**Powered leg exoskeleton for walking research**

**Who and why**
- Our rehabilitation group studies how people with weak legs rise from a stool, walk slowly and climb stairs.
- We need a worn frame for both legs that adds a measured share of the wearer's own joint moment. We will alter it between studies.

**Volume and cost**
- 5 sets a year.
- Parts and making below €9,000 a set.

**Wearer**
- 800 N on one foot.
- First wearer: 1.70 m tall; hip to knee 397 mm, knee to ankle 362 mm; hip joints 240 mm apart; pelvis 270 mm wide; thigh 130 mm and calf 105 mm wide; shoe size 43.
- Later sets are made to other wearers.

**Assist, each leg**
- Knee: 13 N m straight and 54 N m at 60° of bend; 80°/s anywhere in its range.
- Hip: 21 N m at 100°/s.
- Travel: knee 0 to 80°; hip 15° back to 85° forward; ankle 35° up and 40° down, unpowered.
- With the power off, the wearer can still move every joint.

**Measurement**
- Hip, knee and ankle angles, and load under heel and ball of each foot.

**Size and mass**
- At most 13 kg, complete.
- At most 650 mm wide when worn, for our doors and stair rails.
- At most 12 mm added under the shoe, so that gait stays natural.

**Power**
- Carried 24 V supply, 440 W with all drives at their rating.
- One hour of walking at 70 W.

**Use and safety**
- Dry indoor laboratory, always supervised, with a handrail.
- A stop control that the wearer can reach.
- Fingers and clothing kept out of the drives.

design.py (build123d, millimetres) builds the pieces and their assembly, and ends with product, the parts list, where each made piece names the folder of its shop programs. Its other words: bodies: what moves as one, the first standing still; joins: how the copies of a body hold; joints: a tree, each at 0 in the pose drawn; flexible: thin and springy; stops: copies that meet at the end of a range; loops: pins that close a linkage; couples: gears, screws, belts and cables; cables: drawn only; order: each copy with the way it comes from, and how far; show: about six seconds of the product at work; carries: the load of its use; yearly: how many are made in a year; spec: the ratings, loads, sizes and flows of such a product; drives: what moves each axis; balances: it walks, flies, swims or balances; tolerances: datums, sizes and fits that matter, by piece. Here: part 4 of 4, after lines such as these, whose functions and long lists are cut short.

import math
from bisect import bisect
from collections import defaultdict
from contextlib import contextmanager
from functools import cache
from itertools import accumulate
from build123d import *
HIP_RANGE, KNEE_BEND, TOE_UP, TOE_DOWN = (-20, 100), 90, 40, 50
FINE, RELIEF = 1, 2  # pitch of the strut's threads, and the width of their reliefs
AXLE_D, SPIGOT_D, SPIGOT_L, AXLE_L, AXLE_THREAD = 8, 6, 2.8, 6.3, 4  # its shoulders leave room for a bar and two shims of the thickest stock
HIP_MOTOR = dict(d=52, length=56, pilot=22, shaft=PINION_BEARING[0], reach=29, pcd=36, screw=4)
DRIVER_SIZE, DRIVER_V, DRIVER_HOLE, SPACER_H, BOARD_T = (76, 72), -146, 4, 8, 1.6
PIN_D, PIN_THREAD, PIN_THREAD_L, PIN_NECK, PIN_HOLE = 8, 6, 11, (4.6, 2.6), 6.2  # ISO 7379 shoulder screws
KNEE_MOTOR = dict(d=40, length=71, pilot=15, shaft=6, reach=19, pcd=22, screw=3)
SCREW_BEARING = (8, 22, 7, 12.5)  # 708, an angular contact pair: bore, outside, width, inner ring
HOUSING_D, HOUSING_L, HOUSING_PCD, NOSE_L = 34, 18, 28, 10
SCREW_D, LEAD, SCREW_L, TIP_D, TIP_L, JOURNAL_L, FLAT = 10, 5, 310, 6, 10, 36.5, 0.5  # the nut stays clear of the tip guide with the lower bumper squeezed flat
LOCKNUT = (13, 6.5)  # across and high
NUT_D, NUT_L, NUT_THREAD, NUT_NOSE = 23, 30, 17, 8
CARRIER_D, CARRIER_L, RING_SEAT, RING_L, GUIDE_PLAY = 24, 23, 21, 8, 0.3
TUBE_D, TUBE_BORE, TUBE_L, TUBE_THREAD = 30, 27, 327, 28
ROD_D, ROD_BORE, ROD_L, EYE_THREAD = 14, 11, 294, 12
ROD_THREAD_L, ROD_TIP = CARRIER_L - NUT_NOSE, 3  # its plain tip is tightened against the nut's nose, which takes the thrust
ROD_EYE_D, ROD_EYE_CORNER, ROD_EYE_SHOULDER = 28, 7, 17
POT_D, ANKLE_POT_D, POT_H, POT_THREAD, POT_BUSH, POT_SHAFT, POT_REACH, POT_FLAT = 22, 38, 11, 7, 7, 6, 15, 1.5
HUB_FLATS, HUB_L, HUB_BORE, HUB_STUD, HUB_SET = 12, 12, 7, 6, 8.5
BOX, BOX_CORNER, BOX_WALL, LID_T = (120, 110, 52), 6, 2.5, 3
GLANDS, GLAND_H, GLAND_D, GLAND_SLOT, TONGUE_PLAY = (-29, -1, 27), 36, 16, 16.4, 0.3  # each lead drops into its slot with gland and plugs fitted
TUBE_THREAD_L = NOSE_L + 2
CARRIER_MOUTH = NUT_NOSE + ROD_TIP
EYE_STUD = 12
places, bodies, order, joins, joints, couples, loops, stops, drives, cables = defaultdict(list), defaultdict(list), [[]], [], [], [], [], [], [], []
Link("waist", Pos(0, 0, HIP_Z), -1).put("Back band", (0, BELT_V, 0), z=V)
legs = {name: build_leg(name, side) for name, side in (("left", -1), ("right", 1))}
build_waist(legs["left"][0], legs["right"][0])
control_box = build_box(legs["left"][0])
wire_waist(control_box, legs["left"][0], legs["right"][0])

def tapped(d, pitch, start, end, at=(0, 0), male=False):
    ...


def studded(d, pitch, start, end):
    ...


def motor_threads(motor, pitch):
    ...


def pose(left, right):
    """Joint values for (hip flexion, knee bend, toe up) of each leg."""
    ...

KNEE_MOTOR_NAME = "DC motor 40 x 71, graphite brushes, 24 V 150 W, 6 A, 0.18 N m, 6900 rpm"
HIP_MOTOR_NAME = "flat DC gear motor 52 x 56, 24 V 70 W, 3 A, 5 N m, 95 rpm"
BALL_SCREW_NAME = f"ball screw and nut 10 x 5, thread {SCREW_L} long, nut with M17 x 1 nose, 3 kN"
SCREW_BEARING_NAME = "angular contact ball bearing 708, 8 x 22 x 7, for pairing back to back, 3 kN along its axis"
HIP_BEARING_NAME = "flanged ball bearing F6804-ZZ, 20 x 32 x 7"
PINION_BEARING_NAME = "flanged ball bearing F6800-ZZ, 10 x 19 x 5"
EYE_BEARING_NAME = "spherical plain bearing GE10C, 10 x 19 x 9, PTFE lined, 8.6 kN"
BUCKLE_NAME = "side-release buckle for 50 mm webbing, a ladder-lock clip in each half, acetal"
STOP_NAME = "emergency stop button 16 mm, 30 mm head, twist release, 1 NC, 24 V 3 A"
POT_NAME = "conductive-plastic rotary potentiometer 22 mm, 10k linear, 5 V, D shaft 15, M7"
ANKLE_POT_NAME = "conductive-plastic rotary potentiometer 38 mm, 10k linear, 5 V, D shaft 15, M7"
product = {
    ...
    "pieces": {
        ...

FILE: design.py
        "Leg cuff": {"folder": "leg_cuff", "material": "aluminium 6061-T6", "finish": "black paint"},
        "Thigh cuff": {"folder": "thigh_cuff", "material": "aluminium 6061-T6", "finish": "black paint"},
        "Leg liner": {"folder": "leg_liner", "material": "foam", "finish": "black foam"},
        "Thigh liner": {"folder": "thigh_liner", "material": "foam", "finish": "black foam"},
        "Leg strap": {"folder": "leg_strap", "material": "fabric", "finish": "black fabric"},
        "Thigh strap": {"folder": "thigh_strap", "material": "fabric", "finish": "black fabric"},
        "Top strap": {"folder": "top_strap", "material": "fabric", "finish": "black fabric"},
        "Strap loop": {"folder": "strap_loop", "material": "stainless steel 304", "finish": "stainless steel"},
        "Strap plate": {"folder": "strap_plate", "material": "aluminium 6061-T6", "finish": "#1e1e22 anodised"},
        "Strut head": {"folder": "strut_head", "material": "aluminium 6061-T6", "finish": "#1e1e22 anodised"},
        "Motor plate": {"folder": "motor_plate", "material": "aluminium 6061-T6", "finish": "#1e1e22 anodised"},
        "Bearing housing": {"folder": "bearing_housing", "material": "aluminium 6061-T6", "finish": "aluminium", "threads": [studded(TUBE_THREAD, FINE, -HOUSING_L - RELIEF, -HOUSING_L - NOSE_L)]},
        "Screw gear": {"folder": "screw_gear", "material": "aluminium 7075-T6", "finish": "#5d5c63 anodised"},
        "Motor pinion": {"folder": "motor_pinion", "material": "alloy steel 42CrMo4", "finish": "blackened steel"},
        "Strut tube": {"folder": "strut_tube", "material": "aluminium 6061-T6", "finish": "#a8a8b0 anodised", "threads": [tapped(TUBE_THREAD, FINE, 0, -TUBE_THREAD_L), tapped(TUBE_THREAD, FINE, -TUBE_L, TUBE_THREAD_L - TUBE_L)]},
        "Mouth bush": {"folder": "mouth_bush", "material": "acetal (POM)", "finish": "white plastic", "threads": [studded(TUBE_THREAD, FINE, RELIEF, NOSE_L)]},
        "Nut carrier": {"folder": "nut_carrier", "material": "aluminium 6061-T6", "finish": "aluminium", "threads": [tapped(NUT_THREAD, FINE, 0, -NUT_NOSE - 1), tapped(ROD_D, FINE, -CARRIER_L, -CARRIER_MOUTH)]},
        "Guide ring": {"folder": "guide_ring", "material": "acetal (POM)", "finish": "white plastic"},
        "Bumper": {"folder": "bumper", "material": "foam", "finish": "beige foam"},
        "Tip guide": {"folder": "tip_guide", "material": "acetal (POM)", "finish": "white plastic"},
        "Rod": {"folder": "rod", "material": "aluminium 7075-T6", "finish": "aluminium", "threads": [studded(ROD_D, FINE, ROD_L - ROD_THREAD_L, ROD_L - ROD_TIP), tapped(EYE_THREAD, FINE, 0, EYE_STUD + 2)]},
        "Rod eye": {"folder": "rod_eye", "material": "aluminium 7075-T6", "finish": "aluminium", "threads": [studded(EYE_THREAD, FINE, ROD_EYE_SHOULDER + RELIEF, ROD_EYE_SHOULDER + EYE_STUD)]},
        "Eye spacer": {"folder": "eye_spacer", "material": "aluminium 7075-T6", "finish": "aluminium"},
        "Rod fork": {"folder": "rod_fork", "material": "aluminium 6061-T6", "finish": "aluminium"},
        "Sensor hub": {"folder": "sensor_hub", "material": "alloy steel 42CrMo4", "finish": "blackened steel", "threads": [studded(AXLE_THREAD, 0.7, -1.2, -HUB_STUD)]},
        "Sensor bracket": {"folder": "sensor_bracket", "material": "spring steel", "finish": "blackened steel"},
        "Left sole plate": {"folder": "left_sole_plate", "material": "aluminium 5052-H32", "finish": "#8e8e96 anodised"},
        "Right sole plate": {"folder": "right_sole_plate", "material": "aluminium 5052-H32", "finish": "#8e8e96 anodised"},
        "Midsole": {"folder": "midsole", "material": "cork", "finish": "grey cork"},
        "Outsole": {"folder": "outsole", "material": "rubber", "finish": "black rubber"},
        "Tread": {"folder": "tread", "material": "rubber", "finish": "black rubber"},
        "Left shoe": {"bought": "sports shoe, size 43, left", "material": "EVA foam", "finish": "#f2f2f4 fabric", "grams": 330},
        "Right shoe": {"bought": "sports shoe, size 43, right", "material": "EVA foam", "finish": "#f2f2f4 fabric", "grams": 330},
        "Knee motor": {"bought": KNEE_MOTOR_NAME, "material": "steel", "finish": "black paint", "grams": 472, "threads": motor_threads(KNEE_MOTOR, 0.5)},
        "Knee motor shaft": {"bought": KNEE_MOTOR_NAME, "material": "steel", "finish": "bright steel", "grams": 8},
        "Hip motor": {"bought": HIP_MOTOR_NAME, "material": "steel", "finish": "black paint", "grams": 470, "threads": motor_threads(HIP_MOTOR, 0.7)},
        "Hip motor shaft": {"bought": HIP_MOTOR_NAME, "material": "steel", "finish": "bright steel", "grams": 24},
        "Ball screw": {"bought": BALL_SCREW_NAME, "material": "bearing steel", "finish": "bright steel", "grams": 180, "threads": [studded(SCREW_D, LEAD, -SCREW_L, 0), studded(SCREW_BEARING[0], FINE, JOURNAL_L - 8, JOURNAL_L)]},
        "Ball nut": {"bought": BALL_SCREW_NAME, "material": "bearing steel", "finish": "grey steel", "grams": 75, "threads": [tapped(SCREW_D, LEAD, -NUT_NOSE, NUT_L), studded(NUT_THREAD, FINE, 0, -NUT_NOSE)]},
        "Screw bearing inner ring": {"bought": SCREW_BEARING_NAME, "material": "bearing steel", "finish": "bright steel", "grams": 3.5},
        "Screw bearing outer ring": {"bought": SCREW_BEARING_NAME, "material": "bearing steel", "finish": "bright steel", "grams": 8.5},
        "Hip bearing inner ring": {"bought": HIP_BEARING_NAME, "material": "bearing steel", "finish": "bright steel", "grams": 6.5},
        "Hip bearing outer ring": {"bought": HIP_BEARING_NAME, "material": "bearing steel", "finish": "bright steel", "grams": 13},
        "Pinion bearing inner ring": {"bought": PINION_BEARING_NAME, "material": "bearing steel", "finish": "bright steel", "grams": 2},
        "Pinion bearing outer ring": {"bought": PINION_BEARING_NAME, "material": "bearing steel", "finish": "bright steel", "grams": 4},
        "Eye ring": {"bought": EYE_BEARING_NAME, "material": "bearing steel", "finish": "bright steel", "grams": 4.5},
        "Eye ball": {"bought": EYE_BEARING_NAME, "material": "bearing steel", "finish": "chrome", "grams": 7},
        "Dowel": {"bought": "ISO2338 6x10"},
        "Upper strut pin": {"bought": "shoulder screw 8 x 25, M6, ISO 7379, 12.9", "material": "steel", "finish": "blackened steel", "grams": 17, "threads": [studded(PIN_THREAD, 1, -PIN_NECK[1], -PIN_THREAD_L)]},
        "Lower strut pin": {"bought": "shoulder screw 8 x 30, M6, ISO 7379, 12.9", "material": "steel", "finish": "blackened steel", "grams": 19, "threads": [studded(PIN_THREAD, 1, -PIN_NECK[1], -PIN_THREAD_L)]},
        "Pin nut": {"bought": "ISO4032 M6"},
        "E-clip": {"bought": "DIN6799 4", "flexible": True},
        "Locknut": {"bought": "self-locking bearing nut M8 x 1, 13 x 6.5", "material": "steel", "finish": "blackened steel", "grams": 4.5, "threads": [tapped(SCREW_BEARING[0], FINE, 0, LOCKNUT[1])]},
        "Circlip": {"bought": "external circlip 20 x 1.2, DIN 471", "material": "spring steel", "finish": "blackened steel", "grams": 1.3, "flexible": True},
        "Hip key": {"bought": "parallel key A 6 x 6 x 14, DIN 6885", "material": "steel", "finish": "bright steel", "grams": 3.6},
        "Pinion key": {"bought": "parallel key A 3 x 3 x 18, DIN 6885", "material": "steel", "finish": "bright steel", "grams": 1.2},
        "Potentiometer": {"bought": POT_NAME, "material": "aluminium", "finish": "grey plastic", "grams": 14, "threads": [studded(POT_THREAD, 0.75, -1, -POT_BUSH)]},
        "Potentiometer shaft": {"bought": POT_NAME, "material": "stainless steel", "finish": "stainless steel", "grams": 4},
        "Ankle potentiometer": {"bought": ANKLE_POT_NAME, "material": "aluminium", "finish": "white plastic", "grams": 28, "threads": [studded(POT_THREAD, 0.75, -1, -POT_BUSH)]},
        "Ankle potentiometer shaft": {"bought": ANKLE_POT_NAME, "material": "stainless steel", "finish": "stainless steel", "grams": 4},
        "Sensor nut": {"bought": "panel nut M7 x 0.75", "material": "brass", "finish": "nickel", "grams": 0.8, "threads": [tapped(POT_THREAD, 0.75, 0, 2.5)]},
        "Sole sensor": {"bought": "flat capacitive force pad 76 x 80 x 2, potted, 2 kN, overload 8 kN, with amplifier, 5 V 10 mA", "material": "TPU", "finish": "grey plastic", "grams": 15},
        "Battery": {"bought": "lithium-ion battery pack 7S2P 25.2 V 3.2 Ah, 30 A, with protection board, thermistor, 25 A fuse, XT60 outlet and 5.5 x 2.1 charging socket", "material": "ABS", "finish": "blue plastic", "grams": 660},
        "Stop button": {"bought": STOP_NAME, "material": "PA6", "finish": "red plastic", "grams": 11, "threads": [studded(16, 1, -0.5, -9.5)]},
        "Stop contacts": {"bought": STOP_NAME, "material": "PA6", "finish": "black plastic", "grams": 6},
        "Stop button nut": {"bought": "fixing ring M16 x 1", "material": "PA6", "finish": "grey plastic", "grams": 1.5, "threads": [tapped(16, 1, 0, 4)]},
        "Knob": {"bought": "push-on fluted knob 20 x 16, black, gripping a 6 mm D shaft", "material": "ABS", "finish": "black plastic", "grams": 3},
        "Main switch": {"bought": "toggle switch, M6 bush, 28 V 3 A", "material": "steel", "finish": "nickel", "grams": 5, "threads": [studded(6, 0.75, -LID_T, 5)]},
        "Switch nut": {"bought": "panel nut M6 x 0.75", "material": "brass", "finish": "nickel", "grams": 0.3, "threads": [tapped(6, 0.75, 0, 1.6)]},
        "Wiper": {"bought": "snap-in rod wiper 14 x 18 x 3, NBR", "material": "rubber NBR", "finish": "black rubber", "grams": 0.4},
        "Lamp": {"bought": "LED 5", "finish": "red plastic"},
        "Cable gland": {"bought": "GLAND M16", "finish": "black plastic"},
        "Gland nut": {"bought": "gland locknut M16 x 1.5", "material": "PA6", "finish": "black plastic", "grams": 1.3, "threads": [tapped(GLAND_D, 1.5, 0, 5)]},
        "Buckle socket": {"bought": BUCKLE_NAME, "material": "acetal (POM)", "finish": "black plastic", "grams": 15},
        "Buckle plug": {"bought": BUCKLE_NAME, "material": "acetal (POM)", "finish": "black plastic", "grams": 13},
        "Strap slider": {"bought": "three-bar slider clip for 20 mm webbing, acetal", "material": "acetal (POM)", "finish": "black plastic", "grams": 2},
        "Cable clip": {"bought": "nylon cable clip for a 6.5 mm bundle, M3", "material": "PA6", "finish": "black plastic", "grams": 0.6},
        "Loom clip": {"bought": "nylon cable clip for an 8.5 mm cable, M3", "material": "PA6", "finish": "black plastic", "grams": 0.7},
        "Standoff": {"bought": "hexagon standoff M3 x 8, female-female, 5.5 across flats, brass", "material": "brass", "finish": "brass", "grams": 1.4, "threads": [tapped(3, 0.5, end, SPACER_H / 2) for end in (0, SPACER_H)]},
        "Tapping screw": {"bought": "TAPPING 2.9x9.5"},
        "Cover screw": {"bought": "TAPPING 2.9x13"},
        "Cap screw M3x12": {"bought": "ISO4762 M3x12"},
        "Cap screw M4x20": {"bought": "ISO4762 M4x20"},
        "Screw M3x5": {"bought": "ISO7380 M3x5"},
        "Screw M3x6": {"bought": "ISO7380 M3x6"},
        "Screw M3x8": {"bought": "ISO7380 M3x8"},
        "Screw M3x10": {"bought": "ISO7380 M3x10"},
        "Screw M3x12": {"bought": "ISO7380 M3x12"},
        "Flange screw M4x5": {"bought": "flanged button head screw M4 x 5, ISO 7380-2, 10.9", "material": "steel", "finish": "blackened steel", "grams": 1.2, "threads": [studded(4, 0.7, 0, -5)]},
        "Flange screw M4x6": {"bought": "flanged button head screw M4 x 6, ISO 7380-2, 10.9", "material": "steel", "finish": "blackened steel", "grams": 1.3, "threads": [studded(4, 0.7, 0, -6)]},
        "Screw M4x6": {"bought": "ISO7380 M4x6"},
        "Screw M4x10": {"bought": "ISO7380 M4x10"},
        "Screw M5x10": {"bought": "ISO7380 M5x10"},
        "Screw M5x12": {"bought": "ISO7380 M5x12"},
        "Screw M5x14": {"bought": "ISO7380 M5x14"},
        "Set screw M3x3": {"bought": "ISO4026 M3x3"},
        "Set screw M3x4": {"bought": "ISO4026 M3x4"},
        "Sunk screw M4x10": {"bought": "ISO10642 M4x10"},
        "Washer": {"bought": "ISO7089 M4"},
        "Rivet 4x6.5": {"bought": "RIVET 4x6.5", "finish": "aluminium"},
        "Rivet 4x7": {"bought": "RIVET 4x7", "finish": "aluminium"},
        "Rivet 4x8": {"bought": "RIVET 4x8", "finish": "aluminium"},
        "Rivet 4x9.5": {"bought": "RIVET 4x9.5", "finish": "aluminium"},
        "Rivet 4x9.8": {"bought": "RIVET 4x9.8", "finish": "aluminium"},
        "Rivet 4x11.5": {"bought": "RIVET 4x11.5", "finish": "aluminium"},
    },
    "bodies": bodies,
    "joins": joins,
    "joints": joints,
    "couples": couples,
    "loops": loops,
    "stops": stops,
    "drives": drives,
    "cables": cables,
    "order": order[0],
    "tolerances": {"together": [["Inner hip plate", "Thigh bar"]]},  # their dowel holes are drilled and reamed with the two screwed together, and they are kept as a marked pair
    "balances": True,  # it walks, but its wearer keeps it upright
    "show": [
        {"move": pose((8, 12, 6), (-18, 25, -18)), "seconds": 1.3},
        {"move": pose((0, 6, 5), (55, 88, 12)), "seconds": 1.2},
        {"move": pose((-14, 9, 23), (38, 72, 32)), "seconds": 0.9},
        {"move": pose((-18, 25, -18), (8, 12, 6)), "seconds": 1.3},
        {"move": pose((55, 88, 12), (0, 6, 5)), "seconds": 1.2},
        {"move": pose((32, 72, 37), (-14, 12, 26)), "seconds": 0.9},
    ],
    "spec": {"grams": 10000, "volts": 24, "watts": 440, "run_hours": 1,
             "loads": [{"joint": "left hip", "newton_metres": 21}, {"joint": "left knee strut", "newtons": 300}],
             # The strut's 300 N act between its own two pivots: 13 N m at the straight knee, 54 at 60 degrees, and twice that at an axle of the dual hinge.
             "work": [{"drive": "left knee strut", "by": "motor", "out": "left upper knee", "travel": KNEE_BEND / 2, "newtons": 2 * 13000, "rated": 300}]},
    "carries": [{"on": ["Right shoe-1"], "newtons": 800}],  # the wearer, on one foot
}
